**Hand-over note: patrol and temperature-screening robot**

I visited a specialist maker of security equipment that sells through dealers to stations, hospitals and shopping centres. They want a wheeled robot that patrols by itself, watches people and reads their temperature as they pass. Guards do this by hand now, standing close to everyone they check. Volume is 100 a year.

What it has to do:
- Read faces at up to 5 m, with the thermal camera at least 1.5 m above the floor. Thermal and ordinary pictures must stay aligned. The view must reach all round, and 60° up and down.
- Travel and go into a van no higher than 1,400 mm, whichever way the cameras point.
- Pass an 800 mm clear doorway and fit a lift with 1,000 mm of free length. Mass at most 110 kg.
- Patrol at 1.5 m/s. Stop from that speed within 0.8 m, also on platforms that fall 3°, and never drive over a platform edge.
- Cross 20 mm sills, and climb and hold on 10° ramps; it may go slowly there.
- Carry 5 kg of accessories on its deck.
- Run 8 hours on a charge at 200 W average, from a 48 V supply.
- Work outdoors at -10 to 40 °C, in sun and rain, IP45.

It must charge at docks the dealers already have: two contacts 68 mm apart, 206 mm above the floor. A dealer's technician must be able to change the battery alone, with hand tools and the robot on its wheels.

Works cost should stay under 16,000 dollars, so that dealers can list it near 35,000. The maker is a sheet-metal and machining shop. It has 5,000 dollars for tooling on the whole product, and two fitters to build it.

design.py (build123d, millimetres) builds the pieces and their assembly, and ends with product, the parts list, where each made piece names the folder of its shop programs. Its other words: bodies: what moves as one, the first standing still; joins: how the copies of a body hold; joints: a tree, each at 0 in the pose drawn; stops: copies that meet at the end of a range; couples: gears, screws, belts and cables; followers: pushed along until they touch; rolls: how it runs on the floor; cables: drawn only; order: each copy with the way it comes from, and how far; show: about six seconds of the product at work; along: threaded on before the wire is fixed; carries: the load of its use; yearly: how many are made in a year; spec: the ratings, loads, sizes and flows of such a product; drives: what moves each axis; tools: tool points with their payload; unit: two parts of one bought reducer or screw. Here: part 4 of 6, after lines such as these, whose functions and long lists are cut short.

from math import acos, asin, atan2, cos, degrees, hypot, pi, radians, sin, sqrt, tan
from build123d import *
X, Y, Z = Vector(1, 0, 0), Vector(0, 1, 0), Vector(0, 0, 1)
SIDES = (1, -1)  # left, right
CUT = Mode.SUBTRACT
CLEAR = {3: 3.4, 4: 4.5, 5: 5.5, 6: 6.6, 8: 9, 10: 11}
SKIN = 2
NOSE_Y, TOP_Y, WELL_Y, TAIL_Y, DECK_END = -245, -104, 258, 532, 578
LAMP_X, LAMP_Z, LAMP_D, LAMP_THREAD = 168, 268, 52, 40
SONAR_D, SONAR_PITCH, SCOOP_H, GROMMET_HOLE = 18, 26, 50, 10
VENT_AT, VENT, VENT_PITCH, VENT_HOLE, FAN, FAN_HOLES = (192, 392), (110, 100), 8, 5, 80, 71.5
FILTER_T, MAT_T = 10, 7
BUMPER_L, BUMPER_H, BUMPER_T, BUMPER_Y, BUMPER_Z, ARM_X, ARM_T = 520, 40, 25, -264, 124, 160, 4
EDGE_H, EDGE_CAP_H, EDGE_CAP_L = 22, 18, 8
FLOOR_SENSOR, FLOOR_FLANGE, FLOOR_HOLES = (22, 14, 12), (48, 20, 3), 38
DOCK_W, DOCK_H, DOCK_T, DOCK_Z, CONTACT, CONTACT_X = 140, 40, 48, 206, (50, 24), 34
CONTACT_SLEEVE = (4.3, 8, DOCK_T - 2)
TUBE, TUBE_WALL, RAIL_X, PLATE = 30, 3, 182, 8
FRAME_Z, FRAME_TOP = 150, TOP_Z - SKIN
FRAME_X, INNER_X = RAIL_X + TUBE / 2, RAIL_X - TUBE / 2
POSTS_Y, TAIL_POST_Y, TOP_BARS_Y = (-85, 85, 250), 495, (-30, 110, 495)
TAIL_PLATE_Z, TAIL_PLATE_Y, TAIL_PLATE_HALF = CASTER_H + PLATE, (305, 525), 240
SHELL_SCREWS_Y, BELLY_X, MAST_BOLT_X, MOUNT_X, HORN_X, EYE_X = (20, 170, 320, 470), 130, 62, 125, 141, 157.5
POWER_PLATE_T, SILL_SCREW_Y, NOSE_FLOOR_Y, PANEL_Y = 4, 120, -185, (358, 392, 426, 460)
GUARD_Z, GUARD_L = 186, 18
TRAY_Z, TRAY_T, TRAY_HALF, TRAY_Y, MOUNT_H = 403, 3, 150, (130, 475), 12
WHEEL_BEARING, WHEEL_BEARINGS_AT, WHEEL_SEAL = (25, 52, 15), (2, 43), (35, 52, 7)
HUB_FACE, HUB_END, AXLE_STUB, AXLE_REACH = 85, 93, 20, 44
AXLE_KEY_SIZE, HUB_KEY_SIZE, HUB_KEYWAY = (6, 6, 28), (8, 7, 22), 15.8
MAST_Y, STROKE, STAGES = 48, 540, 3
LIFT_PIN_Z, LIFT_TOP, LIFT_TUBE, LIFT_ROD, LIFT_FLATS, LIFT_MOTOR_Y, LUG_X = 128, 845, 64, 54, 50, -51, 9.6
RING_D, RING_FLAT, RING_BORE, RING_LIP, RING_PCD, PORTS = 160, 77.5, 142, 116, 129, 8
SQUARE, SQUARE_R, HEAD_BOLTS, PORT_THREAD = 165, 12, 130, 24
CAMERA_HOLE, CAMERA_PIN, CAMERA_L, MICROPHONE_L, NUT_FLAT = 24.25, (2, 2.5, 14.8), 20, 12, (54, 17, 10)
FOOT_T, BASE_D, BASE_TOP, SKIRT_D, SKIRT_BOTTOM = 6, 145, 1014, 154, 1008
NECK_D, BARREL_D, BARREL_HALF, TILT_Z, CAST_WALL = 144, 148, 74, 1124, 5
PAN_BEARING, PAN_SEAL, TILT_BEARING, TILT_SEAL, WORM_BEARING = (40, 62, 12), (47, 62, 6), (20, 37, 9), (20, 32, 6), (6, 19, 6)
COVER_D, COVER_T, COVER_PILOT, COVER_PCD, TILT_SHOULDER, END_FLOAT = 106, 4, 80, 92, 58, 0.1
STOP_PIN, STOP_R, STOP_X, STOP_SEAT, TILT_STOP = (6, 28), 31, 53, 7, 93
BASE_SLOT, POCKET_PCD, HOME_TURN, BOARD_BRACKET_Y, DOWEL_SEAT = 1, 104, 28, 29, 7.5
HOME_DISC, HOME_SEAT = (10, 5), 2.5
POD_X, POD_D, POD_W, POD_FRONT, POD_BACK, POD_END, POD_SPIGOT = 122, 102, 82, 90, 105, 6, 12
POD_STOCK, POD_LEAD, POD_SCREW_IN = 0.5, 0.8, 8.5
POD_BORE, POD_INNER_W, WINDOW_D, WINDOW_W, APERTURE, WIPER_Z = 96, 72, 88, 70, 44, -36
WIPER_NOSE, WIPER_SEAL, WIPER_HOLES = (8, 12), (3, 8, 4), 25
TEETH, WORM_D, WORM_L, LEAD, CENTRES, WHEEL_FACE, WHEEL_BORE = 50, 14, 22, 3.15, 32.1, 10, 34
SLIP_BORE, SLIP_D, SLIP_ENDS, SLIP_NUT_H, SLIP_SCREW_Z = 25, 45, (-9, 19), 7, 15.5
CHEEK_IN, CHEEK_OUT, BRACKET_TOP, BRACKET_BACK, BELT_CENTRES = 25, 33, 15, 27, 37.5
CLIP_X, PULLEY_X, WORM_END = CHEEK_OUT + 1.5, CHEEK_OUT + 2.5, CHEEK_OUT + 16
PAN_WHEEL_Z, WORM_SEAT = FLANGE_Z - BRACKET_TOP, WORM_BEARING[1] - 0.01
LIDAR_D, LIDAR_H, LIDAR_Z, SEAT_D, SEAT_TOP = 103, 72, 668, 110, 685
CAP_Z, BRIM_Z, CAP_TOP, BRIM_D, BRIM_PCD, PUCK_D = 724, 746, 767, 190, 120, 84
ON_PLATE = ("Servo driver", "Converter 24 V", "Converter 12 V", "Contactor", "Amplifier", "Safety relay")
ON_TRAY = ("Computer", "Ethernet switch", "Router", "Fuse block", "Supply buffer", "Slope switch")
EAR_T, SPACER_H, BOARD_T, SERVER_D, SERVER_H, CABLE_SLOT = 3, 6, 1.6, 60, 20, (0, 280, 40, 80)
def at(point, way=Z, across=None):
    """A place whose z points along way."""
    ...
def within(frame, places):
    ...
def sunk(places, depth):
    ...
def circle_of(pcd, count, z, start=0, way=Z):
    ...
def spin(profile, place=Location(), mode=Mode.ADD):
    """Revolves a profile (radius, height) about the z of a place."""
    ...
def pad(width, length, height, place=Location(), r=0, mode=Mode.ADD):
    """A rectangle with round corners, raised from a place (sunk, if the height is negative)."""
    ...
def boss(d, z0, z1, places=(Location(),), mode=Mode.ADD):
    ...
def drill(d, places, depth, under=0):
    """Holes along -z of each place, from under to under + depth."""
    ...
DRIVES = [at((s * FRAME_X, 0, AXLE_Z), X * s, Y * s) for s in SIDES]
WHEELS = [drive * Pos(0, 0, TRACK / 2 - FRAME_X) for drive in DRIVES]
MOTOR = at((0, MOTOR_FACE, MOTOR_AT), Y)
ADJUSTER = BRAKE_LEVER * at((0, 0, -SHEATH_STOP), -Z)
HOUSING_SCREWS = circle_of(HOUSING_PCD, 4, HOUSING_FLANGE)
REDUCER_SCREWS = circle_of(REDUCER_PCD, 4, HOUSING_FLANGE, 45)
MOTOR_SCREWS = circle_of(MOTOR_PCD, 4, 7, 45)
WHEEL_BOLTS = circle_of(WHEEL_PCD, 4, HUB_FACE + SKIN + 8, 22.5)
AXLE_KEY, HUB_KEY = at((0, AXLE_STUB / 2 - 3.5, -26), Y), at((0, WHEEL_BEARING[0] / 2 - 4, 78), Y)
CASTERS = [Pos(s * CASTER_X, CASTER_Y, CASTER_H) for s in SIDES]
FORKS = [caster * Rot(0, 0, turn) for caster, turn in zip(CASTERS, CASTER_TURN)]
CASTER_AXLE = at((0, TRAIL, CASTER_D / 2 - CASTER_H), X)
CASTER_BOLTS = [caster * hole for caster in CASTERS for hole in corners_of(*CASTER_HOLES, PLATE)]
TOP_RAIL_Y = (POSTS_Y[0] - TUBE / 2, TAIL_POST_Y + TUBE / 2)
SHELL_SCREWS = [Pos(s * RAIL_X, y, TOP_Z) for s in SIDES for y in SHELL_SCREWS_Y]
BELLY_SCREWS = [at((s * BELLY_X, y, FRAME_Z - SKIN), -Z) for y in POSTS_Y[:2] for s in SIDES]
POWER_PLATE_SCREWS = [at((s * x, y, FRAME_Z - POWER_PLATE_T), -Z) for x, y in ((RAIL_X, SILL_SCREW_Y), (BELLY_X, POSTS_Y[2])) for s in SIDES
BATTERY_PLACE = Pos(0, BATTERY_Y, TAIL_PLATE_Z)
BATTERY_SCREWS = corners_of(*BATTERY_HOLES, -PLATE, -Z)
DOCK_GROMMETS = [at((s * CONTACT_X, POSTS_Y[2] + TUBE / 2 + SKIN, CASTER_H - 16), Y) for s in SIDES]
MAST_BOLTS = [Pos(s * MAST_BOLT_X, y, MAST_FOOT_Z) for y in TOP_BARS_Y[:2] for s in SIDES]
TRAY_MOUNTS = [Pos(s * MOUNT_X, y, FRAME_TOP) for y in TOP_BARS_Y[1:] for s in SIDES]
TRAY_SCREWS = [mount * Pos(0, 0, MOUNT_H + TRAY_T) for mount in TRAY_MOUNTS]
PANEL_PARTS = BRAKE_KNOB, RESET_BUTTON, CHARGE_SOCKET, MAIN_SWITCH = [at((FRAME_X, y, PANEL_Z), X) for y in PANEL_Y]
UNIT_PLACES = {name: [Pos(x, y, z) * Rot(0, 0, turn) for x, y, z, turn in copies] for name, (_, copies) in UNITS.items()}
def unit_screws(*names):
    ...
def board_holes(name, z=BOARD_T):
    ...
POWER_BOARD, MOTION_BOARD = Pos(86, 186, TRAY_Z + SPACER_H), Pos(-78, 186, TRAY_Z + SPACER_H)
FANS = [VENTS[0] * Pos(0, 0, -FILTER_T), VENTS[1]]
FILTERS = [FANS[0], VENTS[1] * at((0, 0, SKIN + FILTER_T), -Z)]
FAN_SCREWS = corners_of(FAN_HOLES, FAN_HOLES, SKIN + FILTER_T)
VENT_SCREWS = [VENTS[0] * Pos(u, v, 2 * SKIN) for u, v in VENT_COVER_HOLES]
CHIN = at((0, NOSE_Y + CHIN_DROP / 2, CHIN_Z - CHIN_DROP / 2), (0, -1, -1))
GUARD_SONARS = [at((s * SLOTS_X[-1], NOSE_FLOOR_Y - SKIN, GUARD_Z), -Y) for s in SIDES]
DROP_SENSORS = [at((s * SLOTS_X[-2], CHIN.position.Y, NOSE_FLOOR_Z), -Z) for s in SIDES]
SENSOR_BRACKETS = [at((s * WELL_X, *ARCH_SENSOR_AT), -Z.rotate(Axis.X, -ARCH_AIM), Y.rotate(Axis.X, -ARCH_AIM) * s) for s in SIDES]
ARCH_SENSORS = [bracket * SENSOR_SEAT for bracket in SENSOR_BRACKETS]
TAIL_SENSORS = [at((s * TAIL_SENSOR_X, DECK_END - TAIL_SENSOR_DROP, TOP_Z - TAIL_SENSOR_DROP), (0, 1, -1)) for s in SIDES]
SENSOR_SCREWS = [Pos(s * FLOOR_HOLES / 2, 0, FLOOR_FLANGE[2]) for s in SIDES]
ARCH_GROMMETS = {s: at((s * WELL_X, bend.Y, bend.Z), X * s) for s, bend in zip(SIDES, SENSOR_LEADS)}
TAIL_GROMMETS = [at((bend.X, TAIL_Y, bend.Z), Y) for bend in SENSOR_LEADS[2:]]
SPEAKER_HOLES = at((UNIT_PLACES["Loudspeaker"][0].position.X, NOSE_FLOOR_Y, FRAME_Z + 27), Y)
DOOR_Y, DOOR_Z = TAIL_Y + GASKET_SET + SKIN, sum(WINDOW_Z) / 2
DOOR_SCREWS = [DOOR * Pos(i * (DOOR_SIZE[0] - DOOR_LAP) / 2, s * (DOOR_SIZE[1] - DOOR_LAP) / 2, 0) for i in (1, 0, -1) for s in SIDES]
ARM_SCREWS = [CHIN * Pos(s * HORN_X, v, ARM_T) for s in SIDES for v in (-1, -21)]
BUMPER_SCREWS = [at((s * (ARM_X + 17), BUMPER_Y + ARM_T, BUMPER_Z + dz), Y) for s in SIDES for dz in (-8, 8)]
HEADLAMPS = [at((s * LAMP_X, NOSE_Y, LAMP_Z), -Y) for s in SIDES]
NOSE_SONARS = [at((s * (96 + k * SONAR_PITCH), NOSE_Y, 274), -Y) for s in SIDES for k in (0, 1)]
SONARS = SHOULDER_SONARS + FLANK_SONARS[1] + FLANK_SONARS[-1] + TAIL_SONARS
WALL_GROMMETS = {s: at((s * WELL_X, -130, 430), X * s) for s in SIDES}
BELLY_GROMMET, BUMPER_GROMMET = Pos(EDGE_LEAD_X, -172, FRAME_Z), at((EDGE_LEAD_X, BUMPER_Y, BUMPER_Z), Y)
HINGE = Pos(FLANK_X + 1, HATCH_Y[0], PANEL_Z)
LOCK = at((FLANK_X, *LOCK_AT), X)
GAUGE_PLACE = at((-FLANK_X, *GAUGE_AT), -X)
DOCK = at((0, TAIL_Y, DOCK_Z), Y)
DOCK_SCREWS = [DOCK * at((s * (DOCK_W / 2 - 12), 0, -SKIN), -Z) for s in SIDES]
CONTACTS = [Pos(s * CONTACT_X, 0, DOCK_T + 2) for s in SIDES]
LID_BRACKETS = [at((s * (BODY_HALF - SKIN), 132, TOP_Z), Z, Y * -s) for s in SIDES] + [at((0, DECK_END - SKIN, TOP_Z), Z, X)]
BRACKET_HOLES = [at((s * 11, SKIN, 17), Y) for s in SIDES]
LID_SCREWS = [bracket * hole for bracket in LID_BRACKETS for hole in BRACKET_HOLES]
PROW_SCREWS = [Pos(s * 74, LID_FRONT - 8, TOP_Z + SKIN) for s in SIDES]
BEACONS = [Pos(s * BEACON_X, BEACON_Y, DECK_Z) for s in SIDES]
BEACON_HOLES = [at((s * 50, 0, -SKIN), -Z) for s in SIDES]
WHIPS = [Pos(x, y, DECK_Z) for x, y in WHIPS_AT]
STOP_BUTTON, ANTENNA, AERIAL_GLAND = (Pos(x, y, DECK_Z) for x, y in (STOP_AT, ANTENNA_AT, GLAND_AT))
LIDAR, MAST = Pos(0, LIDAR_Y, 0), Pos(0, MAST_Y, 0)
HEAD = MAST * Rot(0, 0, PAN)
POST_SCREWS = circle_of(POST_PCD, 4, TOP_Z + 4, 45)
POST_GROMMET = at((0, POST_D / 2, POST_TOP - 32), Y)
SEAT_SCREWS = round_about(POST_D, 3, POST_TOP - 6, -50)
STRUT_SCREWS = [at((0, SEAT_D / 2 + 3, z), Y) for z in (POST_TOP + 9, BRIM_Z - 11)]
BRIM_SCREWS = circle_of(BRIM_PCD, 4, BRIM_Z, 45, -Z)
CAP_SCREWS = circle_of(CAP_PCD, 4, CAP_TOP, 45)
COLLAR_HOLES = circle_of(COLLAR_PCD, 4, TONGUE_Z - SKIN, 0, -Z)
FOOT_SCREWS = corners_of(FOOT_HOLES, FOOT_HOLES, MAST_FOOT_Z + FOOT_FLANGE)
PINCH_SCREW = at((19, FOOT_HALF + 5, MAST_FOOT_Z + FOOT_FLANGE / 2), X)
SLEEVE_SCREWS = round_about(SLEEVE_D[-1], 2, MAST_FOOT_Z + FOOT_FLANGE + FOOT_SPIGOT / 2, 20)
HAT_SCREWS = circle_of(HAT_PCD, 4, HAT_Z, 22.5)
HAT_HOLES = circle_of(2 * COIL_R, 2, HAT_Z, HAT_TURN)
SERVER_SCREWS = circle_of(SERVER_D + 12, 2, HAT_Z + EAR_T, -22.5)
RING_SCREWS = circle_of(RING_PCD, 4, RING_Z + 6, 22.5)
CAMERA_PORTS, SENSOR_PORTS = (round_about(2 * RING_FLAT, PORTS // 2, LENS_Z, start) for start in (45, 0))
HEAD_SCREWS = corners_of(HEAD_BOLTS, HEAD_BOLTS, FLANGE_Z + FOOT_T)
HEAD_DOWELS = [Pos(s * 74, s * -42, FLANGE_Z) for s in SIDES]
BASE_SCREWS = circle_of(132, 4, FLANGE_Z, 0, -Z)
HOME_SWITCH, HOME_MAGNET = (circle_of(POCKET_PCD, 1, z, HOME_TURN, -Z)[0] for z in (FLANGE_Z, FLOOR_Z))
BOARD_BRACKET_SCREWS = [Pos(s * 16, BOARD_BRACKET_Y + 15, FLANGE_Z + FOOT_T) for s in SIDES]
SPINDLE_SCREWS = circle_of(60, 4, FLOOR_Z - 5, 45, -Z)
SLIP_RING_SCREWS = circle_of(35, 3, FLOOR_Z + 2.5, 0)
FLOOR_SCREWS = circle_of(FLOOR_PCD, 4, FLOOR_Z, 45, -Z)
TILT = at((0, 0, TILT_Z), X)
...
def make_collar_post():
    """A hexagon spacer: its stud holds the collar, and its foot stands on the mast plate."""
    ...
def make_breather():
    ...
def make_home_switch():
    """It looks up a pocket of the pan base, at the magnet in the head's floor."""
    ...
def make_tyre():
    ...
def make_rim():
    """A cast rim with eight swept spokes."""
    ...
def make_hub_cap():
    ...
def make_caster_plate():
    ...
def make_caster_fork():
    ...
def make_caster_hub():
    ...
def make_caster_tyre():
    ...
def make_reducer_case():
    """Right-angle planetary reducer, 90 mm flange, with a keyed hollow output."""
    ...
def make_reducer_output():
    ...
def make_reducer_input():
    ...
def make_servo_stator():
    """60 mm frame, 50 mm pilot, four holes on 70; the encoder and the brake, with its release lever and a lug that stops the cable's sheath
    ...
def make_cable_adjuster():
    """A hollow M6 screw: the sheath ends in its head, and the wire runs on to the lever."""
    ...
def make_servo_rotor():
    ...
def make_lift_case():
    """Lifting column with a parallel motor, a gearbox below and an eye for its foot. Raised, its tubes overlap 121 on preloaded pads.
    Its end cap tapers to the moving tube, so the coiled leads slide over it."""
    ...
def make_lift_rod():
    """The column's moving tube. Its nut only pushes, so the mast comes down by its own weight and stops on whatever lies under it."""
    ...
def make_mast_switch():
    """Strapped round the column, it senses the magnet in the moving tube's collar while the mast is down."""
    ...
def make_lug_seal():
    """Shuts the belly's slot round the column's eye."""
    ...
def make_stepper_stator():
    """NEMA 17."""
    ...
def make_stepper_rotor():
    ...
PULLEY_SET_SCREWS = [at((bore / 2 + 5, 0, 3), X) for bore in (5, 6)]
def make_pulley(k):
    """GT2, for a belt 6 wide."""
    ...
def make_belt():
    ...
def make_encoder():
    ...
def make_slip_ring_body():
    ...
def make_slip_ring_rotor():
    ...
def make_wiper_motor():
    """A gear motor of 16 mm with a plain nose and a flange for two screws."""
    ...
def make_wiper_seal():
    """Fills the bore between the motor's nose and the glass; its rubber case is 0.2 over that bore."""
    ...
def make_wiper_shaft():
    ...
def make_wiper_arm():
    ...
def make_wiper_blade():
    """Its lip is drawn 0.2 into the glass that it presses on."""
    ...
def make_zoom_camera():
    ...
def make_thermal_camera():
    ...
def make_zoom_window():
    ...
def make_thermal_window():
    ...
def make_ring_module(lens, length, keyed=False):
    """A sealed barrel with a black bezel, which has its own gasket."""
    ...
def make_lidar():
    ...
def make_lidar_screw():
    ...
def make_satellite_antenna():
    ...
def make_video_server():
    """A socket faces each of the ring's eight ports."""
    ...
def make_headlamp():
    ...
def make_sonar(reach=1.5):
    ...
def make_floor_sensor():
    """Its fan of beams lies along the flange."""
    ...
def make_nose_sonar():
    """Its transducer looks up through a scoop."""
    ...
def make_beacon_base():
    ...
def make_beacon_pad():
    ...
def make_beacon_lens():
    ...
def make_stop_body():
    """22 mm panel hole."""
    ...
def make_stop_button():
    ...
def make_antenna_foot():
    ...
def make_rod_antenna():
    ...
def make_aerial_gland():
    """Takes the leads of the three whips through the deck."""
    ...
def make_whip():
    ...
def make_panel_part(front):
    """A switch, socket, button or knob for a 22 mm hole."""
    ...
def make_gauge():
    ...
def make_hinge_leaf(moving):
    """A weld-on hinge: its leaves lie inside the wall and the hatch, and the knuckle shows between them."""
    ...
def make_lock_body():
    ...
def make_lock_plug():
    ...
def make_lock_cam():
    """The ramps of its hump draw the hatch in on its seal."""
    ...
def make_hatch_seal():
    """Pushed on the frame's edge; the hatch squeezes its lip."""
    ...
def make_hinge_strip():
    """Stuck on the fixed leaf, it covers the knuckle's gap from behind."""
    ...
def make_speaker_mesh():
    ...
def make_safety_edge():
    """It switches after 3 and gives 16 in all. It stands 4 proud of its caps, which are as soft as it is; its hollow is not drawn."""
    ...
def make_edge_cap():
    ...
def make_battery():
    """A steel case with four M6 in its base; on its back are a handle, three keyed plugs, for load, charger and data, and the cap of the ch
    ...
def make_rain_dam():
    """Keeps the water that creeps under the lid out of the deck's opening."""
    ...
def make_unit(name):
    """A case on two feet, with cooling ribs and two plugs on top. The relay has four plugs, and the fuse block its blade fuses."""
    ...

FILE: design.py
def make_fan_frame():
    with BuildPart() as frame:
        pad(FAN, FAN, -25, r=5)
        drill(FAN - 4, [Location()], 25)
        spin([(0, -25), (17, -25), (17, -22), (4, -22), (4, -12), (7, -12), (7, -8), (0, -8)])
        for turn in (0, 90):
            pad(FAN - 2, 4, 3, Pos(0, 0, -25) * Rot(0, 0, turn))
        drill(4, FAN_SCREWS, 10, SKIN + FILTER_T)
    return frame.part


def make_fan_wheel():
    with BuildPart() as wheel:
        spin([(0, -3), (17, -3), (17, -21.9), (4.05, -21.9), (4.05, -12.1), (7.1, -12.1), (7.1, -7.9), (0, -7.9)])
        for k in range(7):
            pad(18, 1.2, 21, Rot(0, 0, 360 * k / 7) * at((15, 0, -12), X) * Rot(0, 0, 40))
    return wheel.part


def make_filter_frame(flange=False):
    """Holds the mat behind a baffle and a grille, and has its own gasket. The wide flange gathers the air of the whole side vent."""
    with BuildPart() as frame:
        pad(FAN + 2, FAN + 2, FILTER_T, r=5)
        if flange:
            pad(VENT[0] + 8, VENT[1] + 8, -3, Pos(0, 0, FILTER_T), 5)
            pad(VENT[0] + 2, VENT[1] + 2, -2, Pos(0, 0, FILTER_T), 3, CUT)
            boss(9, 0, FILTER_T, sunk(FAN_SCREWS, SKIN + FILTER_T))
        boss(FAN - 4, 1, FILTER_T, mode=CUT)
        for k in range(-4, 5):
            pad(2 * sqrt((FAN / 2 - 3) ** 2 - (abs(8 * k) + 2.5) ** 2), 5, 1, Pos(0, 8 * k, 0), mode=CUT)
        drill(CLEAR[4], FAN_SCREWS, SKIN + FILTER_T)
    return frame.part


def make_filter_mat():
    with BuildPart() as mat:
        boss(FAN - 3, 1, 1 + MAT_T)
    return mat.part


# ---------------------------------------------------------------- every copy's place

def each(frames, places):
    return [frame * place for frame in frames for place in (places if isinstance(places, list) else [places])]


def below(places, depth):
    """The far side of a grip: where a nut stands."""
    return [place * at((0, 0, -depth), -Z) for place in places]


def across_frame(y, z):
    return at((-INNER_X, y, z), X, Z)


HERE = [Location()]
LEFT_POD, RIGHT_POD = PODS[:1], PODS[1:]
WIPER = PODS[1] * WIPER_AXIS
LIFT_PIN = at((LUG_X + PLATE, MAST_Y, LIFT_PIN_Z), X)
BOARD_PLACES = [("Power board", POWER_BOARD), ("Motion board", MOTION_BOARD), ("Head board", MAST * RING_BOARD), ("Head board", WORM_DRIVES[1] * HEAD_BOARD)]
BOARD_SCREWS = [frame * hole for name, frame in BOARD_PLACES for hole in board_holes(name)]
TILT_BEARINGS = each(within(HEAD, COVERS), Pos(0, 0, TILT_SHOULDER - BARREL_HALF))
BUMPER_FACE = at((BUMPER_L / 2, BUMPER_Y - BUMPER_T, BUMPER_Z), -X, -Y)

# Nuts that are set in sheet and tube, by the copy that holds them
NUT_SEATS = {
    "Clinch nut": {
        "Plinth-1": below(within(LIDAR, POST_SCREWS), 4 + SKIN),
        "Nose panel-1": below(PROW_SCREWS, 2 * SKIN) + below(each(TAIL_SENSORS, SENSOR_SCREWS), FLOOR_FLANGE[2] + SKIN),
        "Left wall-1": below(VENT_SCREWS, 2 * SKIN),
        **{f"Sensor bracket-{k + 1}": below(within(sensor, SENSOR_SCREWS), FLOOR_FLANGE[2] + SKIN) for k, sensor in enumerate(ARCH_SENSORS)},
        "Tail panel-1": below(DOOR_SCREWS, DOOR_Y - TAIL_Y + SKIN),
        "Belly plate-1": below(unit_screws("Loudspeaker"), EAR_T + SKIN),
        "Power plate-1": below(unit_screws(*ON_PLATE), EAR_T + POWER_PLATE_T),
        "Board bracket-1": below(within(MAST, BOARD_BRACKET_SCREWS), FOOT_T + TRAY_T),
        "Electronics tray-1": below(unit_screws(*ON_TRAY), EAR_T + TRAY_T),
        **{f"Lid bracket-{k + 1}": below(within(bracket, BRACKET_HOLES), SKIN + 3) for k, bracket in enumerate(LID_BRACKETS)},
    },
    "Rivet nut": {
        **{f"Top rail-{k + 1}": sunk(SHELL_SCREWS[4 * k:4 * k + 4], SKIN) for k in (0, 1)},
        **{f"Low bar-{k + 1}": sunk(BELLY_SCREWS[2 * k:2 * k + 2], SKIN) for k in (0, 1)},
        **{f"Sill-{k + 1}": sunk(POWER_PLATE_SCREWS[k:k + 1], POWER_PLATE_T) for k in (0, 1)},
        **{f"Top bar-{k + 2}": TRAY_MOUNTS[2 * k:2 * k + 2] for k in (0, 1)},
        "Low bar-3": sunk(POWER_PLATE_SCREWS[2:], POWER_PLATE_T),
        "Bumper bar-1": sunk(BUMPER_SCREWS, ARM_T),
    },
    "Mast rivet nut": {f"Top bar-{k + 1}": sunk(MAST_BOLTS[2 * k:2 * k + 2], PLATE) for k in (0, 1)},
}

PLACES = {
    "Post": [Pos(s * RAIL_X, y, FRAME_Z) * Rot(0, 0, 90 - 90 * s) for s in SIDES for y in POSTS_Y],
    "Tail post": [Pos(s * RAIL_X, TAIL_POST_Y, TAIL_PLATE_Z + TUBE) * Rot(0, 0, 90 - 90 * s) for s in SIDES],
    "Sill": [at((s * RAIL_X, POSTS_Y[1] + TUBE / 2, FRAME_Z + TUBE / 2), Y, Z) for s in SIDES],
    "Tail rail": [at((s * RAIL_X, POSTS_Y[2] + TUBE / 2, TAIL_PLATE_Z + TUBE / 2), Y, X * s) for s in SIDES],
    "Top rail": [at((s * RAIL_X, TOP_RAIL_Y[0], FRAME_TOP - TUBE / 2), Y, Z) for s in SIDES],
    "Low bar": [across_frame(y, FRAME_Z + TUBE / 2) for y in POSTS_Y],
    "Top bar": [across_frame(y, FRAME_TOP - TUBE / 2) for y in TOP_BARS_Y],
    "Drive plate": DRIVES,
    "Tail plate": HERE,
    "Horn": [Pos(s * HORN_X, 0, 0) for s in SIDES],
    "Lift lug": [Pos(LUG_X, 0, 0), Pos(-LUG_X - PLATE, 0, 0)],
    "Lifting eye": [Pos(s * EYE_X, y, FRAME_TOP) for y in TOP_BARS_Y[1:] for s in SIDES],
    "Service panel": HERE,
    "Nose floor": HERE,
    "Speaker mesh": [SPEAKER_HOLES],
    "Guard sonar": GUARD_SONARS,
    "Drop sensor": DROP_SENSORS,
    "Sensor bracket": SENSOR_BRACKETS,
    "Floor sensor": ARCH_SENSORS + TAIL_SENSORS,
    "Sensor screw": each(ARCH_SENSORS + TAIL_SENSORS, SENSOR_SCREWS),
    **{name: [place for places in seats.values() for place in places] for name, seats in NUT_SEATS.items()},
    "Splash guard": HERE,
    "Belly plate": HERE,
    "Belly screw": BELLY_SCREWS,
    "Lug seal": [MAST],
    "Bearing housing": DRIVES,
    "Wheel bearing outer": each(DRIVES, [Pos(0, 0, z) for z in WHEEL_BEARINGS_AT]),
    "Wheel bearing inner": each(DRIVES, [Pos(0, 0, z) for z in WHEEL_BEARINGS_AT]),
    "Bearing spacer": each(DRIVES, Pos(0, 0, WHEEL_BEARINGS_AT[0] + WHEEL_BEARING[2])),
    "Wheel seal": each(DRIVES, Pos(0, 0, WHEEL_BEARINGS_AT[1] + WHEEL_BEARING[2])),
    "Stub axle": DRIVES,
    "Axle key": each(DRIVES, AXLE_KEY),
    "Hub key": each(DRIVES, HUB_KEY),
    "Wheel hub": DRIVES,
    "Axle washer": each(DRIVES, Pos(0, 0, HUB_END)),
    "Axle nut": each(DRIVES, Pos(0, 0, HUB_END + 5)),
    "Housing screw": each(DRIVES, HOUSING_SCREWS),
    "Reducer screw": each(DRIVES, REDUCER_SCREWS),
    "Reducer case": DRIVES,
    "Reducer output": DRIVES,
    "Reducer input": each(DRIVES, MOTOR),
    "Servo stator": each(DRIVES, MOTOR),
    "Servo rotor": each(DRIVES, MOTOR),
    "Motor screw": each(DRIVES, within(MOTOR, MOTOR_SCREWS)),
    "Cable adjuster": each(DRIVES, MOTOR * ADJUSTER),
    "Adjuster nut": each(DRIVES, MOTOR * ADJUSTER),
    "Wheel disc": DRIVES,
    "Rim": WHEELS,
    "Tyre": WHEELS,
    "Hub cap": WHEELS,
    "Wheel bolt": each(DRIVES, WHEEL_BOLTS),
    "Caster plate": CASTERS,
    "Caster fork": FORKS,
    "Caster hub": each(FORKS, CASTER_AXLE),
    "Caster tyre": each(FORKS, CASTER_AXLE),
    "Caster bolt": CASTER_BOLTS,
    "Caster nut": below(CASTER_BOLTS, 4 + PLATE),
    "Lift case": [MAST],
    "Lift rod": [MAST],
    "Lift bolt": [LIFT_PIN],
    "Lift nut": below([LIFT_PIN], 2 * LIFT_PIN.position.X),
    "Mast switch": [MAST],
    "Mast plate": [MAST],
    "Mast bolt": MAST_BOLTS,
    "Pinch screw": [MAST * PINCH_SCREW],
    "Battery": [BATTERY_PLACE],
    "Power plate": HERE,
    "Battery screw": within(BATTERY_PLACE, BATTERY_SCREWS),
    "Power plate screw": POWER_PLATE_SCREWS,
    "Battery door": HERE,
    "Door gasket": HERE,
    "Door screw": DOOR_SCREWS,
    "Rubber mount": TRAY_MOUNTS,
    "Electronics tray": HERE,
    "Tray screw": TRAY_SCREWS,
    "Slot grommet": [Pos(*CABLE_SLOT[:2], TRAY_Z)],
    **UNIT_PLACES,
    "Power unit screw": unit_screws(*ON_PLATE),
    "Tray unit screw": unit_screws(*ON_TRAY),
    "Speaker screw": unit_screws("Loudspeaker"),
    "Power board": [POWER_BOARD],
    "Motion board": [MOTION_BOARD],
    "Head board": [MAST * RING_BOARD, WORM_DRIVES[1] * HEAD_BOARD],
    "Board spacer": each(BOARD_SCREWS, Pos(0, 0, -BOARD_T - SPACER_H)),
    "Board screw": BOARD_SCREWS,
    "Fan frame": FANS,
    "Fan wheel": FANS,
    "Fan screw": each(FANS, FAN_SCREWS),
    "Vent frame": FILTERS[:1],
    "Filter frame": FILTERS[1:],
    "Filter mat": FILTERS,
    "Vent cover": HERE,
    "Vent screw": VENT_SCREWS,
    "Main switch": [MAIN_SWITCH],
    "Charging socket": [CHARGE_SOCKET],
    "Reset button": [RESET_BUTTON],
    "Brake knob": [BRAKE_KNOB],
    "Panel nut": below(PANEL_PARTS, 3) + below([STOP_BUTTON], SKIN),
    "Nose panel": HERE,
    "Left wall": HERE,
    "Right wall": HERE,
    "Tail panel": HERE,
    "Plinth": HERE,
    "Lid bracket": LID_BRACKETS,
    "Rain dam": HERE,
    "Grommet": [*WALL_GROMMETS.values(), BELLY_GROMMET, *DOCK_GROMMETS, *ARCH_GROMMETS.values(), *TAIL_GROMMETS],
    "Tube grommet": [BUMPER_GROMMET, LIDAR * POST_GROMMET],
    "Shell screw": SHELL_SCREWS,
    "Hatch frame": HERE,
    "Hatch": HERE,
    "Hatch seal": HERE,
    "Hinge strip": HERE,
    "Hinge fixed leaf": [HINGE],
    "Hinge moving leaf": [HINGE],
    "Lock body": [LOCK],
    "Lock plug": [LOCK],
    "Lock nut": below([LOCK], SKIN),
    "Lock cam": [LOCK],
    "Cam screw": below([LOCK], 8.1),
    "Battery gauge": [GAUGE_PLACE],
    "Headlamp": HEADLAMPS,
    "Headlamp nut": below(HEADLAMPS, SKIN),
    "Nose sonar": NOSE_SONARS,
    "Sonar": SONARS,
    "Sonar nut": below(SONARS + GUARD_SONARS + DROP_SENSORS, SKIN),
    "Dock block": [DOCK],
    "Dock screw": DOCK_SCREWS,
    "Dock contact": within(DOCK, CONTACTS),
    "Contact screw": within(DOCK, CONTACTS),
    "Contact sleeve": [DOCK * Pos(s * CONTACT_X, 0, 0) for s in SIDES],
    "Contact washer": below(within(DOCK, CONTACTS), DOCK_T + 2),
    "Contact nut": [nut for depth in (3, 6.2) for nut in below(within(DOCK, CONTACTS), DOCK_T + depth)],
    "Chin": [CHIN],
    "Left bumper arm": HERE,
    "Right bumper arm": HERE,
    "Arm screw": ARM_SCREWS,
    "Bumper bar": [BUMPER],
    "Bumper end": [BUMPER * Pos(0, 0, z) for z in (-3, BUMPER_L)],
    "Bumper screw": BUMPER_SCREWS,
    "Safety edge": [BUMPER_FACE],
    "Edge cap": [BUMPER_FACE * Pos(0, 0, z) for z in (0, BUMPER_L - EDGE_CAP_L)],
    "Lid": HERE,
    "Lid rib": HERE,
    "Lid screw": LID_SCREWS,
    "Prow": HERE,
    "Prow screw": PROW_SCREWS,
    "Deck seal": HERE,
    "Beacon pad": BEACONS,
    "Beacon base": BEACONS,
    "Red lens": BEACONS[:1],
    "Blue lens": BEACONS[1:],
    "Beacon screw": each(BEACONS, BEACON_HOLES),
    "Stop body": [STOP_BUTTON],
    "Stop button": [STOP_BUTTON],
    "Antenna foot": [ANTENNA],
    "Rod antenna": [ANTENNA],
    "Aerial gland": [AERIAL_GLAND],
    "Antenna nut": below([ANTENNA], 2 * SKIN) + below([AERIAL_GLAND], SKIN),
    "Whip antenna": WHIPS,
    "Whip nut": below(WHIPS, SKIN),
    "Lidar foot": [LIDAR],
    "Lidar post": [LIDAR],
    "Post screw": within(LIDAR, POST_SCREWS),
    "Lidar seat": [LIDAR],
    "Seat screw": within(LIDAR, SEAT_SCREWS),
    "Lidar": [LIDAR * Pos(0, 0, LIDAR_Z)],
    "Lidar dowel": within(LIDAR, circle_of(89, 2, LIDAR_Z - 6)),
    "Lidar screw": [LIDAR * at((0, 0, LIDAR_Z - 6), -Z)],
    "Lidar strut": [LIDAR],
    "Strut screw": within(LIDAR, STRUT_SCREWS),
    "Lidar cap": [LIDAR],
    "Lidar brim": [LIDAR],
    "Brim screw": within(LIDAR, BRIM_SCREWS),
    "Satellite antenna": [LIDAR * Pos(0, 0, CAP_TOP - 14)],
    "Cap ring": [LIDAR],
    "Cap screw": within(LIDAR, CAP_SCREWS),
    "Mast collar": [MAST],
    "Collar screw": within(MAST, COLLAR_HOLES[1::2]),
    "Collar post": within(MAST, COLLAR_HOLES[::2]),
    "Mast wiper": [MAST],
    **{f"{size} sleeve": [MAST] for size in ("Outer", "Second", "Third", "Fixed")},
    **{f"{size} bush": [MAST] for size in ("Outer", "Second", "Third")},
    **{f"{size} guide ring": [MAST] for size in ("Second", "Third", "Fixed")},
    "Mast foot": [MAST],
    "Foot screw": within(MAST, FOOT_SCREWS),
    "Sleeve screw": within(MAST, SLEEVE_SCREWS),
    "Ring base": [MAST],
    "Hat screw": within(MAST, HAT_SCREWS),
    "Lead bush": within(MAST, HAT_HOLES),
    "Video server": [MAST],
    "Server screw": within(MAST, SERVER_SCREWS),
    "Camera ring": [MAST],
    "Ring flange": [MAST],
    "Ring screw": within(MAST, RING_SCREWS),
    "Panoramic camera": within(MAST, CAMERA_PORTS),
    "Camera nut": below(within(MAST, CAMERA_PORTS), RING_FLAT - RING_BORE / 2),
    "Ring microphone": within(MAST, SENSOR_PORTS),
    "Pan foot": [MAST],
    "Head screw": within(MAST, HEAD_SCREWS),
    "Head dowel": sunk(within(MAST, HEAD_DOWELS), DOWEL_SEAT),
    "Board bracket": [MAST],
    "Board bracket screw": within(MAST, BOARD_BRACKET_SCREWS),
    "Home switch": [MAST * HOME_SWITCH],
    "Home nut": [MAST * HOME_SWITCH],
    "Home magnet": sunk([HEAD * HOME_MAGNET], HOME_SEAT),
    "Pan base": [MAST],
    "Base screw": within(MAST, BASE_SCREWS),
    "Pan bearing outer": [MAST * Pos(0, 0, z) for z in PAN_BEARINGS_Z],
    "Pan bearing inner": [MAST * Pos(0, 0, z) for z in PAN_BEARINGS_Z],
    "Pan seal": [MAST * Pos(0, 0, BASE_TOP - PAN_SEAL[2])],
    "Pan spacer": [MAST * Pos(0, 0, PAN_BEARINGS_Z[0] + PAN_BEARING[2])],
    "Spindle washer": [MAST * Pos(0, 0, PAN_WHEEL_Z + SLIP_ENDS[1])],
    "Pan spindle": [HEAD],
    "Spindle nut": [MAST * at((0, 0, PAN_WHEEL_Z + SLIP_ENDS[0]), -Z)],
    "Spindle screw": within(HEAD, SPINDLE_SCREWS),
    "Slip ring body": [HEAD],
    "Slip ring rotor": [MAST],
    "Slip ring screw": within(HEAD, SLIP_RING_SCREWS),
    "Head floor": [HEAD],
    "Floor screw": within(HEAD, FLOOR_SCREWS),
    "Head housing": [HEAD],
    "Breather": [HEAD * BREATHER],
    "Side cover": within(HEAD, COVERS),
    "Cover O-ring": sunk(within(HEAD, COVERS), -COVER_GLAND_Z),
    "Cover screw": each(within(HEAD, COVERS), COVER_SCREWS),
    "Tilt bearing outer": TILT_BEARINGS,
    "Tilt bearing inner": TILT_BEARINGS,
    "Tilt seal": each(within(HEAD, COVERS), Pos(0, 0, POD_X - POD_W / 2 - 0.5 - BARREL_HALF - TILT_SEAL[2])),
    "Tilt shaft": [HEAD * TILT],
    "Stop pin": sunk([HEAD * TILT * STOP_FINGER] + within(HEAD * COVERS[0], STOP_HOLES), STOP_SEAT),
    "Worm wheel": WORM_WHEELS,
    "Slip hub": WORM_WHEELS,
    "Slip nut": each(WORM_WHEELS, Pos(0, 0, WHEEL_FACE / 2)),
    "Wheel set screw": each(WORM_WHEELS, HUB_SET_SCREW),
    "Worm bracket": WORM_DRIVES,
    "Bracket screw": within(WORM_DRIVES[0], TOP_SCREWS) + within(WORM_DRIVES[1], STAND_SCREWS),
    "Worm": WORMS,
    "Worm bearing outer": each(WORM_DRIVES, WORM_BEARINGS),
    "Worm bearing inner": each(WORM_DRIVES, WORM_BEARINGS),
    "Worm clip": each(WORMS, [Pos(0, 0, -CLIP_X - 0.7), Pos(0, 0, CLIP_X)]),
    "Encoder magnet": each(WORMS, Pos(0, 0, -CHEEK_OUT - 7.5)),
    "Encoder": each(WORM_DRIVES, ENCODER),
    "Encoder screw": each(WORM_DRIVES, within(ENCODER, ENCODER_SCREWS)),
    "Stepper stator": each(WORM_DRIVES, STEPPER_PLACE),
    "Stepper rotor": each(WORM_DRIVES, STEPPER_PLACE),
    "Stepper screw": each(WORM_DRIVES, within(STEPPER_PLACE, STEPPER_SCREWS)),
    "Motor pulley": each(WORM_DRIVES, PULLEYS[0]),
    "Worm pulley": each(WORM_DRIVES, PULLEYS[1]),
    "Pulley set screw": each(WORM_DRIVES, [pulley * screw for pulley, screw in zip(PULLEYS, PULLEY_SET_SCREWS)]),
    "Belt": WORM_DRIVES,
    "Pod tube": [PODS[0], PODS[1] * Rot(0, 180, 0)],
    "Pod nut": [HEAD * at((s * (POD_X - POD_INNER_W / 2 + POD_STOCK), 0, TILT_Z), X * s, Z) for s in SIDES],
    "Pod bezel": PODS,
    "Pod back": PODS,
    "Pod O-ring": each(PODS, [Pos(0, y, 0) for y in POD_GLANDS_Y]),

    "Pod plug": [pod * at((s * POD_W / 2, 0, 0), X * s) for s, pod in zip(SIDES, PODS)],
    "Pod screw": each(PODS, POD_SCREWS),
    "Camera sled": PODS,
    "Sled screw": each(PODS, SLED_SCREWS),
    "Camera screw": each(PODS, CAMERA_SCREWS),
    "Thermal camera": LEFT_POD,
    "Thermal mask": LEFT_POD,
    "Thermal window": each(LEFT_POD, WINDOW),
    "Zoom camera": RIGHT_POD,
    "Zoom window": RIGHT_POD,
    "Wiper motor": [WIPER],
    "Wiper screw": within(WIPER, WIPER_SCREWS),
    "Wiper seal": [WIPER * Pos(0, 0, WIPER_NOSE[1])],
    **{name: [WIPER * Rot(0, 0, WIPER_PARK)] for name in ("Wiper shaft", "Wiper arm", "Wiper blade")},
    "Left sunshade": LEFT_POD,
    "Right sunshade": RIGHT_POD,
    "Shade screw": each(LEFT_POD, SHADE_SCREWS) + each([PODS[1] * Rot(0, 180, 0)], SHADE_SCREWS),
}

SCREWS = {
    "Belly screw": "ISO7380 M5x12", "Battery screw": "ISO4762 M6x16", "Power plate screw": "ISO7380 M5x16", "Door screw": "ISO7380 M4x8",
    "Housing screw": "ISO4762 M8x20", "Reducer screw": "ISO4762 M6x30", "Motor screw": "ISO4762 M4x16", "Wheel bolt": "ISO4017 M10x20",
    "Caster bolt": "ISO10642 M8x25", "Lift bolt": "ISO4762 M8x50", "Mast bolt": "ISO4017 M8x25", "Pinch screw": "ISO4762 M5x35",
    "Tray screw": "ISO7380 M5x8", "Power unit screw": "ISO4762 M4x10", "Tray unit screw": "ISO4762 M4x8", "Speaker screw": "ISO4762 M4x8", "Board screw": "ISO4762 M3x12",
    "Fan screw": "ISO7380 M4x20", "Shell screw": "ISO7380 M5x12", "Cam screw": "ISO7380 M4x6", "Dock screw": "ISO7380 M5x16", "Contact screw": "ISO10642 M4x60",
    "Arm screw": "ISO7380 M5x16", "Bumper screw": "ISO7380 M5x12", "Lid screw": "ISO7380 M4x8", "Prow screw": "ISO7380 M4x8", "Beacon screw": "ISO7380 M4x12",
    "Post screw": "ISO4762 M4x10", "Seat screw": "ISO7380 M3x10", "Strut screw": "ISO7380 M3x6", "Brim screw": "ISO7380 M3x8", "Collar screw": "ISO7380 M4x10",
    "Cap screw": "ISO7380 M3x6", "Foot screw": "ISO4762 M5x20", "Sleeve screw": "ISO7380 M4x8", "Hat screw": "ISO10642 M5x16", "Board bracket screw": "ISO10642 M4x12",
    "Server screw": "ISO4762 M4x10", "Ring screw": "ISO4762 M4x12", "Head screw": "ISO4762 M6x16", "Base screw": "ISO4762 M5x16", "Spindle screw": "ISO10642 M4x10", "Slip ring screw": "ISO7380 M3x6",
    "Floor screw": "ISO10642 M4x12", "Cover screw": "ISO10642 M4x12", "Wheel set screw": "ISO4026 M4x6", "Bracket screw": "ISO10642 M4x12", "Encoder screw": "ISO7380 M3x8",
    "Stepper screw": "ISO7380 M3x12", "Pulley set screw": "ISO4026 M3x5", "Pod screw": "ISO10642 M3x6", "Sled screw": "ISO7380 M3x8", "Camera screw": "ISO7380 M3x6", "Shade screw": "ISO7380 M3x6",
    "Sensor screw": "ISO7380 M4x8", "Vent screw": "ISO7380 M4x6", "Wiper screw": "ISO7380 M3x8",
}


def copies(name, piece=None):
    piece = piece or make_screw(SCREWS[name])
    return [place * piece for place in PLACES[name]]


if __name__ == "__main__":
    assembly = Compound(children=[
        *copies("Post", make_post()),  # Post
        *copies("Tail post", make_tail_post()),  # Tail post
        *copies("Sill", make_sill()),  # Sill
        *copies("Tail rail", make_tail_rail()),  # Tail rail
        *copies("Top rail", make_top_rail()),  # Top rail
        *copies("Low bar", make_low_bar()),  # Low bar
        *copies("Top bar", make_top_bar()),  # Top bar
        *copies("Drive plate", make_drive_plate()),  # Drive plate
        *copies("Tail plate", make_tail_plate()),  # Tail plate
        *copies("Horn", make_horn()),  # Horn
        *copies("Lift lug", make_lift_lug()),  # Lift lug
        *copies("Lifting eye", make_lifting_eye()),  # Lifting eye
        *copies("Service panel", make_service_panel()),  # Service panel
        *copies("Nose floor", make_nose_floor()),  # Nose floor
        *copies("Speaker mesh", make_speaker_mesh()),  # Speaker mesh
        *copies("Guard sonar", make_sonar(GUARD_L)),  # Guard sonar
        *copies("Drop sensor", make_sonar()),  # Drop sensor
        *copies("Sensor bracket", make_sensor_bracket()),  # Sensor bracket
        *copies("Floor sensor", make_floor_sensor()),  # Floor sensor
        *copies("Sensor screw"),  # Sensor screw
        *copies("Clinch nut", make_clinch_nut()),  # Clinch nut
        *copies("Rivet nut", make_rivet_nut(5)),  # Rivet nut
        *copies("Mast rivet nut", make_rivet_nut(8)),  # Mast rivet nut
        *copies("Splash guard", make_splash_guard()),  # Splash guard
        *copies("Belly plate", make_belly_plate()),  # Belly plate
        *copies("Belly screw"),  # Belly screw
        *copies("Lug seal", make_lug_seal()),  # Lug seal
        *copies("Bearing housing", make_bearing_housing()),  # Bearing housing
        *copies("Wheel bearing outer", make_outer_ring(*WHEEL_BEARING)),  # Wheel bearing outer
        *copies("Wheel bearing inner", make_inner_ring(*WHEEL_BEARING)),  # Wheel bearing inner
        *copies("Bearing spacer", make_bearing_spacer()),  # Bearing spacer
        *copies("Wheel seal", make_lip_seal(*WHEEL_SEAL)),  # Wheel seal
        *copies("Stub axle", make_stub_axle()),  # Stub axle
        *copies("Axle key", make_key(*AXLE_KEY_SIZE)),  # Axle key
        *copies("Hub key", make_key(*HUB_KEY_SIZE)),  # Hub key
        *copies("Wheel hub", make_wheel_hub()),  # Wheel hub
        *copies("Axle washer", make_ring(17, 35, 5)),  # Axle washer
        *copies("Axle nut", make_nut(16, 24, 14.8, 4.8)),  # Axle nut
        *copies("Housing screw"),  # Housing screw
        *copies("Reducer screw"),  # Reducer screw
        *copies("Reducer case", make_reducer_case()),  # Reducer case
        *copies("Reducer output", make_reducer_output()),  # Reducer output
        *copies("Reducer input", make_reducer_input()),  # Reducer input
        *copies("Servo stator", make_servo_stator()),  # Servo stator
        *copies("Servo rotor", make_servo_rotor()),  # Servo rotor
        *copies("Motor screw"),  # Motor screw
        *copies("Cable adjuster", make_cable_adjuster()),  # Cable adjuster
        *copies("Adjuster nut", make_nut(6, 10, 3.2)),  # Adjuster nut
        *copies("Wheel disc", make_wheel_disc()),  # Wheel disc
        *copies("Rim", make_rim()),  # Rim
        *copies("Tyre", make_tyre()),  # Tyre
        *copies("Hub cap", make_hub_cap()),  # Hub cap
        *copies("Wheel bolt"),  # Wheel bolt
        *copies("Caster plate", make_caster_plate()),  # Caster plate
        *copies("Caster fork", make_caster_fork()),  # Caster fork
        *copies("Caster hub", make_caster_hub()),  # Caster hub
        *copies("Caster tyre", make_caster_tyre()),  # Caster tyre
        *copies("Caster bolt"),  # Caster bolt
        *copies("Caster nut", make_nut(8, 13, 6.8, 2.4)),  # Caster nut
        *copies("Lift case", make_lift_case()),  # Lift case
        *copies("Lift rod", make_lift_rod()),  # Lift rod
        *copies("Lift bolt"),  # Lift bolt
        *copies("Lift nut", make_nut(8, 13, 6.8, 2.4)),  # Lift nut
        *copies("Mast switch", make_mast_switch()),  # Mast switch
        *copies("Mast plate", make_mast_plate()),  # Mast plate
        *copies("Mast bolt"),  # Mast bolt
        *copies("Pinch screw"),  # Pinch screw
        *copies("Battery", make_battery()),  # Battery
        *copies("Power plate", make_power_plate()),  # Power plate
        *copies("Battery screw"),  # Battery screw
        *copies("Power plate screw"),  # Power plate screw
        *copies("Battery door", make_battery_door()),  # Battery door
        *copies("Door gasket", make_door_gasket()),  # Door gasket
        *copies("Door screw"),  # Door screw
        *copies("Rubber mount", make_rubber_mount()),  # Rubber mount
        *copies("Electronics tray", make_electronics_tray()),  # Electronics tray
        *copies("Tray screw"),  # Tray screw
        *copies("Slot grommet", make_slot_grommet()),  # Slot grommet
        *copies("Servo driver", make_unit("Servo driver")),  # Servo driver
        *copies("Converter 24 V", make_unit("Converter 24 V")),  # Converter 24 V
        *copies("Converter 12 V", make_unit("Converter 12 V")),  # Converter 12 V
        *copies("Contactor", make_unit("Contactor")),  # Contactor
        *copies("Computer", make_unit("Computer")),  # Computer
        *copies("Ethernet switch", make_unit("Ethernet switch")),  # Ethernet switch
        *copies("Router", make_unit("Router")),  # Router
        *copies("Fuse block", make_unit("Fuse block")),  # Fuse block
        *copies("Supply buffer", make_unit("Supply buffer")),  # Supply buffer
        *copies("Slope switch", make_unit("Slope switch")),  # Slope switch
        *copies("Amplifier", make_unit("Amplifier")),  # Amplifier
        *copies("Safety relay", make_unit("Safety relay")),  # Safety relay
        *copies("Loudspeaker", make_unit("Loudspeaker")),  # Loudspeaker
        *copies("Power unit screw"),  # Power unit screw
        *copies("Tray unit screw"),  # Tray unit screw
        *copies("Speaker screw"),  # Speaker screw
        *copies("Power board", make_power_board()),  # Power board
        *copies("Motion board", make_motion_board()),  # Motion board
        *copies("Head board", make_head_board()),  # Head board
        *copies("Board spacer", make_ring(3.2, 6, SPACER_H)),  # Board spacer
        *copies("Board screw"),  # Board screw
        *copies("Fan frame", make_fan_frame()),  # Fan frame
        *copies("Fan wheel", make_fan_wheel()),  # Fan wheel
        *copies("Fan screw"),  # Fan screw
        *copies("Vent frame", make_filter_frame(flange=True)),  # Vent frame
        *copies("Filter frame", make_filter_frame()),  # Filter frame
        *copies("Filter mat", make_filter_mat()),  # Filter mat
        *copies("Vent cover", make_vent_cover()),  # Vent cover
        *copies("Vent screw"),  # Vent screw
        *copies("Main switch", make_panel_part("lever")),  # Main switch
        *copies("Charging socket", make_panel_part("socket")),  # Charging socket
        *copies("Reset button", make_panel_part("button")),  # Reset button
        *copies("Brake knob", make_panel_part("knob")),  # Brake knob
        *copies("Panel nut", make_nut(22, 27, 5)),  # Panel nut
        *copies("Nose panel", make_nose_panel()),  # Nose panel
        *copies("Left wall", make_left_wall()),  # Left wall
        *copies("Right wall", make_right_wall()),  # Right wall
        *copies("Tail panel", make_tail_panel()),  # Tail panel
        *copies("Plinth", make_plinth()),  # Plinth
        *copies("Lid bracket", make_lid_bracket()),  # Lid bracket
        *copies("Rain dam", make_rain_dam()),  # Rain dam
        *copies("Grommet", make_grommet(SKIN)),  # Grommet
        *copies("Tube grommet", make_grommet(TUBE_WALL)),  # Tube grommet
        *copies("Shell screw"),  # Shell screw
        *copies("Hatch frame", make_hatch_frame()),  # Hatch frame
        *copies("Hatch", make_hatch()),  # Hatch
        *copies("Hatch seal", make_hatch_seal()),  # Hatch seal
        *copies("Hinge strip", make_hinge_strip()),  # Hinge strip
        *copies("Hinge fixed leaf", make_hinge_leaf(moving=False)),  # Hinge fixed leaf
        *copies("Hinge moving leaf", make_hinge_leaf(moving=True)),  # Hinge moving leaf
        *copies("Lock body", make_lock_body()),  # Lock body
        *copies("Lock plug", make_lock_plug()),  # Lock plug
        *copies("Lock nut", make_nut(16, 20, 3)),  # Lock nut
        *copies("Lock cam", make_lock_cam()),  # Lock cam
        *copies("Cam screw"),  # Cam screw
        *copies("Battery gauge", make_gauge()),  # Battery gauge
        *copies("Headlamp", make_headlamp()),  # Headlamp
        *copies("Headlamp nut", make_nut(LAMP_THREAD, 46, 6)),  # Headlamp nut
        *copies("Nose sonar", make_nose_sonar()),  # Nose sonar
        *copies("Sonar", make_sonar()),  # Sonar
        *copies("Sonar nut", make_ring(SONAR_D, 24, 4, 0.3)),  # Sonar nut
        *copies("Dock block", make_dock_block()),  # Dock block
        *copies("Dock screw"),  # Dock screw
        *copies("Dock contact", make_dock_contact()),  # Dock contact
        *copies("Contact screw"),  # Contact screw
        *copies("Contact sleeve", make_ring(*CONTACT_SLEEVE)),  # Contact sleeve
        *copies("Contact washer", make_ring(4.3, 12, 1)),  # Contact washer
        *copies("Contact nut", make_nut(4, 7, 3.2)),  # Contact nut
        *copies("Chin", make_chin()),  # Chin
        *copies("Left bumper arm", make_left_bumper_arm()),  # Left bumper arm
        *copies("Right bumper arm", make_right_bumper_arm()),  # Right bumper arm
        *copies("Arm screw"),  # Arm screw
        *copies("Bumper bar", make_bumper_bar()),  # Bumper bar
        *copies("Bumper end", make_bumper_end()),  # Bumper end
        *copies("Bumper screw"),  # Bumper screw
        *copies("Safety edge", make_safety_edge()),  # Safety edge
        *copies("Edge cap", make_edge_cap()),  # Edge cap
        *copies("Lid", make_lid()),  # Lid
        *copies("Lid rib", make_lid_rib()),  # Lid rib
        *copies("Lid screw"),  # Lid screw
        *copies("Prow", make_prow()),  # Prow
        *copies("Prow screw"),  # Prow screw
        *copies("Deck seal", make_deck_seal()),  # Deck seal
        *copies("Beacon pad", make_beacon_pad()),  # Beacon pad
        *copies("Beacon base", make_beacon_base()),  # Beacon base
        *copies("Red lens", make_beacon_lens()),  # Red lens
        *copies("Blue lens", make_beacon_lens()),  # Blue lens
        *copies("Beacon screw"),  # Beacon screw
        *copies("Stop body", make_stop_body()),  # Stop body
        *copies("Stop button", make_stop_button()),  # Stop button
        *copies("Antenna foot", make_antenna_foot()),  # Antenna foot
        *copies("Rod antenna", make_rod_antenna()),  # Rod antenna
        *copies("Aerial gland", make_aerial_gland()),  # Aerial gland
        *copies("Antenna nut", make_nut(16, 20, 4)),  # Antenna nut
        *copies("Whip antenna", make_whip()),  # Whip antenna
        *copies("Whip nut", make_nut(6, 10, 3.2)),  # Whip nut
        *copies("Lidar foot", make_lidar_foot()),  # Lidar foot
        *copies("Lidar post", make_lidar_post()),  # Lidar post
        *copies("Post screw"),  # Post screw
        *copies("Lidar seat", make_lidar_seat()),  # Lidar seat
        *copies("Seat screw"),  # Seat screw
        *copies("Lidar", make_lidar()),  # Lidar
        *copies("Lidar dowel", make_pin(4, 10)),  # Lidar dowel
        *copies("Lidar screw", make_lidar_screw()),  # Lidar screw
        *copies("Lidar strut", make_lidar_strut()),  # Lidar strut
        *copies("Strut screw"),  # Strut screw
        *copies("Lidar cap", make_lidar_cap()),  # Lidar cap
        *copies("Lidar brim", make_lidar_brim()),  # Lidar brim
        *copies("Brim screw"),  # Brim screw
        *copies("Satellite antenna", make_satellite_antenna()),  # Satellite antenna
        *copies("Cap ring", make_cap_ring()),  # Cap ring
        *copies("Cap screw"),  # Cap screw
        *copies("Mast collar", make_mast_collar()),  # Mast collar
        *copies("Collar screw"),  # Collar screw
        *copies("Collar post", make_collar_post()),  # Collar post
        *copies("Mast wiper", make_mast_wiper()),  # Mast wiper
        *copies("Outer sleeve", make_outer_sleeve()),  # Outer sleeve
        *copies("Second sleeve", make_second_sleeve()),  # Second sleeve
        *copies("Third sleeve", make_third_sleeve()),  # Third sleeve
        *copies("Fixed sleeve", make_fixed_sleeve()),  # Fixed sleeve
        *copies("Outer bush", make_outer_bush()),  # Outer bush
        *copies("Second bush", make_second_bush()),  # Second bush
        *copies("Third bush", make_third_bush()),  # Third bush
        *copies("Second guide ring", make_second_guide_ring()),  # Second guide ring
        *copies("Third guide ring", make_third_guide_ring()),  # Third guide ring
        *copies("Fixed guide ring", make_fixed_guide_ring()),  # Fixed guide ring
        *copies("Mast foot", make_mast_foot()),  # Mast foot
        *copies("Foot screw"),  # Foot screw
        *copies("Sleeve screw"),  # Sleeve screw
        *copies("Ring base", make_ring_base()),  # Ring base
        *copies("Hat screw"),  # Hat screw
        *copies("Lead bush", make_lead_bush()),  # Lead bush
        *copies("Video server", make_video_server()),  # Video server
        *copies("Server screw"),  # Server screw
        *copies("Camera ring", make_camera_ring()),  # Camera ring
        *copies("Ring flange", make_ring_flange()),  # Ring flange
        *copies("Ring screw"),  # Ring screw
        *copies("Panoramic camera", make_ring_module(lens=8, length=CAMERA_L, keyed=True)),  # Panoramic camera
        *copies("Camera nut", make_ring(PORT_THREAD, 30, 4, 0.3)),  # Camera nut
        *copies("Ring microphone", make_ring_module(lens=4, length=MICROPHONE_L)),  # Ring microphone
        *copies("Pan foot", make_pan_foot()),  # Pan foot
        *copies("Head screw"),  # Head screw
        *copies("Head dowel", make_pin(4, 10)),  # Head dowel
        *copies("Board bracket", make_board_bracket()),  # Board bracket
        *copies("Board bracket screw"),  # Board bracket screw
        *copies("Home switch", make_home_switch()),  # Home switch
        *copies("Home nut", make_nut(8, 13, 4)),  # Home nut
        *copies("Home magnet", make_pin(*HOME_DISC)),  # Home magnet
        *copies("Pan base", make_pan_base()),  # Pan base
        *copies("Base screw"),  # Base screw
        *copies("Pan bearing outer", make_outer_ring(*PAN_BEARING)),  # Pan bearing outer
        *copies("Pan bearing inner", make_inner_ring(*PAN_BEARING)),  # Pan bearing inner
        *copies("Pan seal", make_lip_seal(*PAN_SEAL)),  # Pan seal
        *copies("Pan spacer", make_pan_spacer()),  # Pan spacer
        *copies("Spindle washer", make_ring(SLIP_BORE + 0.1, SLIP_D, PAN_BEARINGS_Z[0] - PAN_WHEEL_Z - SLIP_ENDS[1])),  # Spindle washer
        *copies("Pan spindle", make_pan_spindle()),  # Pan spindle
        *copies("Spindle nut", make_nut(20, 27, 6)),  # Spindle nut
        *copies("Spindle screw"),  # Spindle screw
        *copies("Slip ring body", make_slip_ring_body()),  # Slip ring body
        *copies("Slip ring rotor", make_slip_ring_rotor()),  # Slip ring rotor
        *copies("Slip ring screw"),  # Slip ring screw
        *copies("Head floor", make_head_floor()),  # Head floor
        *copies("Floor screw"),  # Floor screw
        *copies("Head housing", make_head_housing()),  # Head housing
        *copies("Breather", make_breather()),  # Breather
        *copies("Side cover", make_side_cover()),  # Side cover
        *copies("Cover O-ring", make_cover_o_ring()),  # Cover O-ring
        *copies("Cover screw"),  # Cover screw
        *copies("Tilt bearing outer", make_outer_ring(*TILT_BEARING)),  # Tilt bearing outer
        *copies("Tilt bearing inner", make_inner_ring(*TILT_BEARING)),  # Tilt bearing inner
        *copies("Tilt seal", make_lip_seal(*TILT_SEAL)),  # Tilt seal
        *copies("Tilt shaft", make_tilt_shaft()),  # Tilt shaft
        *copies("Stop pin", make_pin(*STOP_PIN)),  # Stop pin
        *copies("Worm wheel", make_worm_wheel()),  # Worm wheel
        *copies("Slip hub", make_slip_hub()),  # Slip hub
        *copies("Slip nut", make_slip_nut()),  # Slip nut
        *copies("Wheel set screw"),  # Wheel set screw
        *copies("Worm bracket", make_worm_bracket()),  # Worm bracket
        *copies("Bracket screw"),  # Bracket screw
        *copies("Worm", make_worm()),  # Worm
        *copies("Worm bearing outer", make_outer_ring(*WORM_BEARING, flange=22)),  # Worm bearing outer
        *copies("Worm bearing inner", make_inner_ring(*WORM_BEARING)),  # Worm bearing inner
        *copies("Worm clip", make_e_clip()),  # Worm clip
        *copies("Encoder magnet", make_pin(6, 2.5)),  # Encoder magnet
        *copies("Encoder", make_encoder()),  # Encoder
        *copies("Encoder screw"),  # Encoder screw
        *copies("Stepper stator", make_stepper_stator()),  # Stepper stator
        *copies("Stepper rotor", make_stepper_rotor()),  # Stepper rotor
        *copies("Stepper screw"),  # Stepper screw
        *copies("Motor pulley", make_pulley(0)),  # Motor pulley
        *copies("Worm pulley", make_pulley(1)),  # Worm pulley
        *copies("Pulley set screw"),  # Pulley set screw
        *copies("Belt", make_belt()),  # Belt
        *copies("Pod tube", make_pod_tube()),  # Pod tube
        *copies("Pod nut", make_nut(16, 24, 8)),  # Pod nut
        *copies("Pod bezel", make_pod_bezel()),  # Pod bezel
        *copies("Pod back", make_pod_back()),  # Pod back
        *copies("Pod O-ring", make_pod_o_ring()),  # Pod O-ring
        *copies("Pod plug", make_pod_plug()),  # Pod plug
        *copies("Pod screw"),  # Pod screw
        *copies("Camera sled", make_camera_sled()),  # Camera sled
        *copies("Sled screw"),  # Sled screw
        *copies("Camera screw"),  # Camera screw
        *copies("Thermal camera", make_thermal_camera()),  # Thermal camera
        *copies("Thermal mask", make_thermal_mask()),  # Thermal mask
        *copies("Thermal window", make_thermal_window()),  # Thermal window
        *copies("Zoom camera", make_zoom_camera()),  # Zoom camera
        *copies("Zoom window", make_zoom_window()),  # Zoom window
        *copies("Wiper motor", make_wiper_motor()),  # Wiper motor
        *copies("Wiper screw"),  # Wiper screw
        *copies("Wiper seal", make_wiper_seal()),  # Wiper seal
        *copies("Wiper shaft", make_wiper_shaft()),  # Wiper shaft
        *copies("Wiper arm", make_wiper_arm()),  # Wiper arm
        *copies("Wiper blade", make_wiper_blade()),  # Wiper blade
        *copies("Left sunshade", make_left_sunshade()),  # Left sunshade
        *copies("Right sunshade", make_right_sunshade()),  # Right sunshade
        *copies("Shade screw"),  # Shade screw
    ])


# ---------------------------------------------------------------- the product

def every(*names):
    return [f"{name}-{k + 1}" for name in names for k in range(len(PLACES[name]))]


def half(k, *names):
    """The copies of the left (0) or right (1) side, or of the pan (0) or tilt (1) drive."""
    return [copy for name in names for copy in every(name)[k * len(PLACES[name]) // 2:(k + 1) * len(PLACES[name]) // 2]]


def place_of(copy):
    name, _, number = copy.rpartition("-")
    return PLACES[name][int(number) - 1]


SEATED = [(copy, holder) for name, seats in NUT_SEATS.items() for copy, holder in zip(every(name), (holder for holder, places in seats.items() for _ in places))]


def nuts_in(*names):
    return [copy for copy, holder in SEATED if holder in every(*names)]
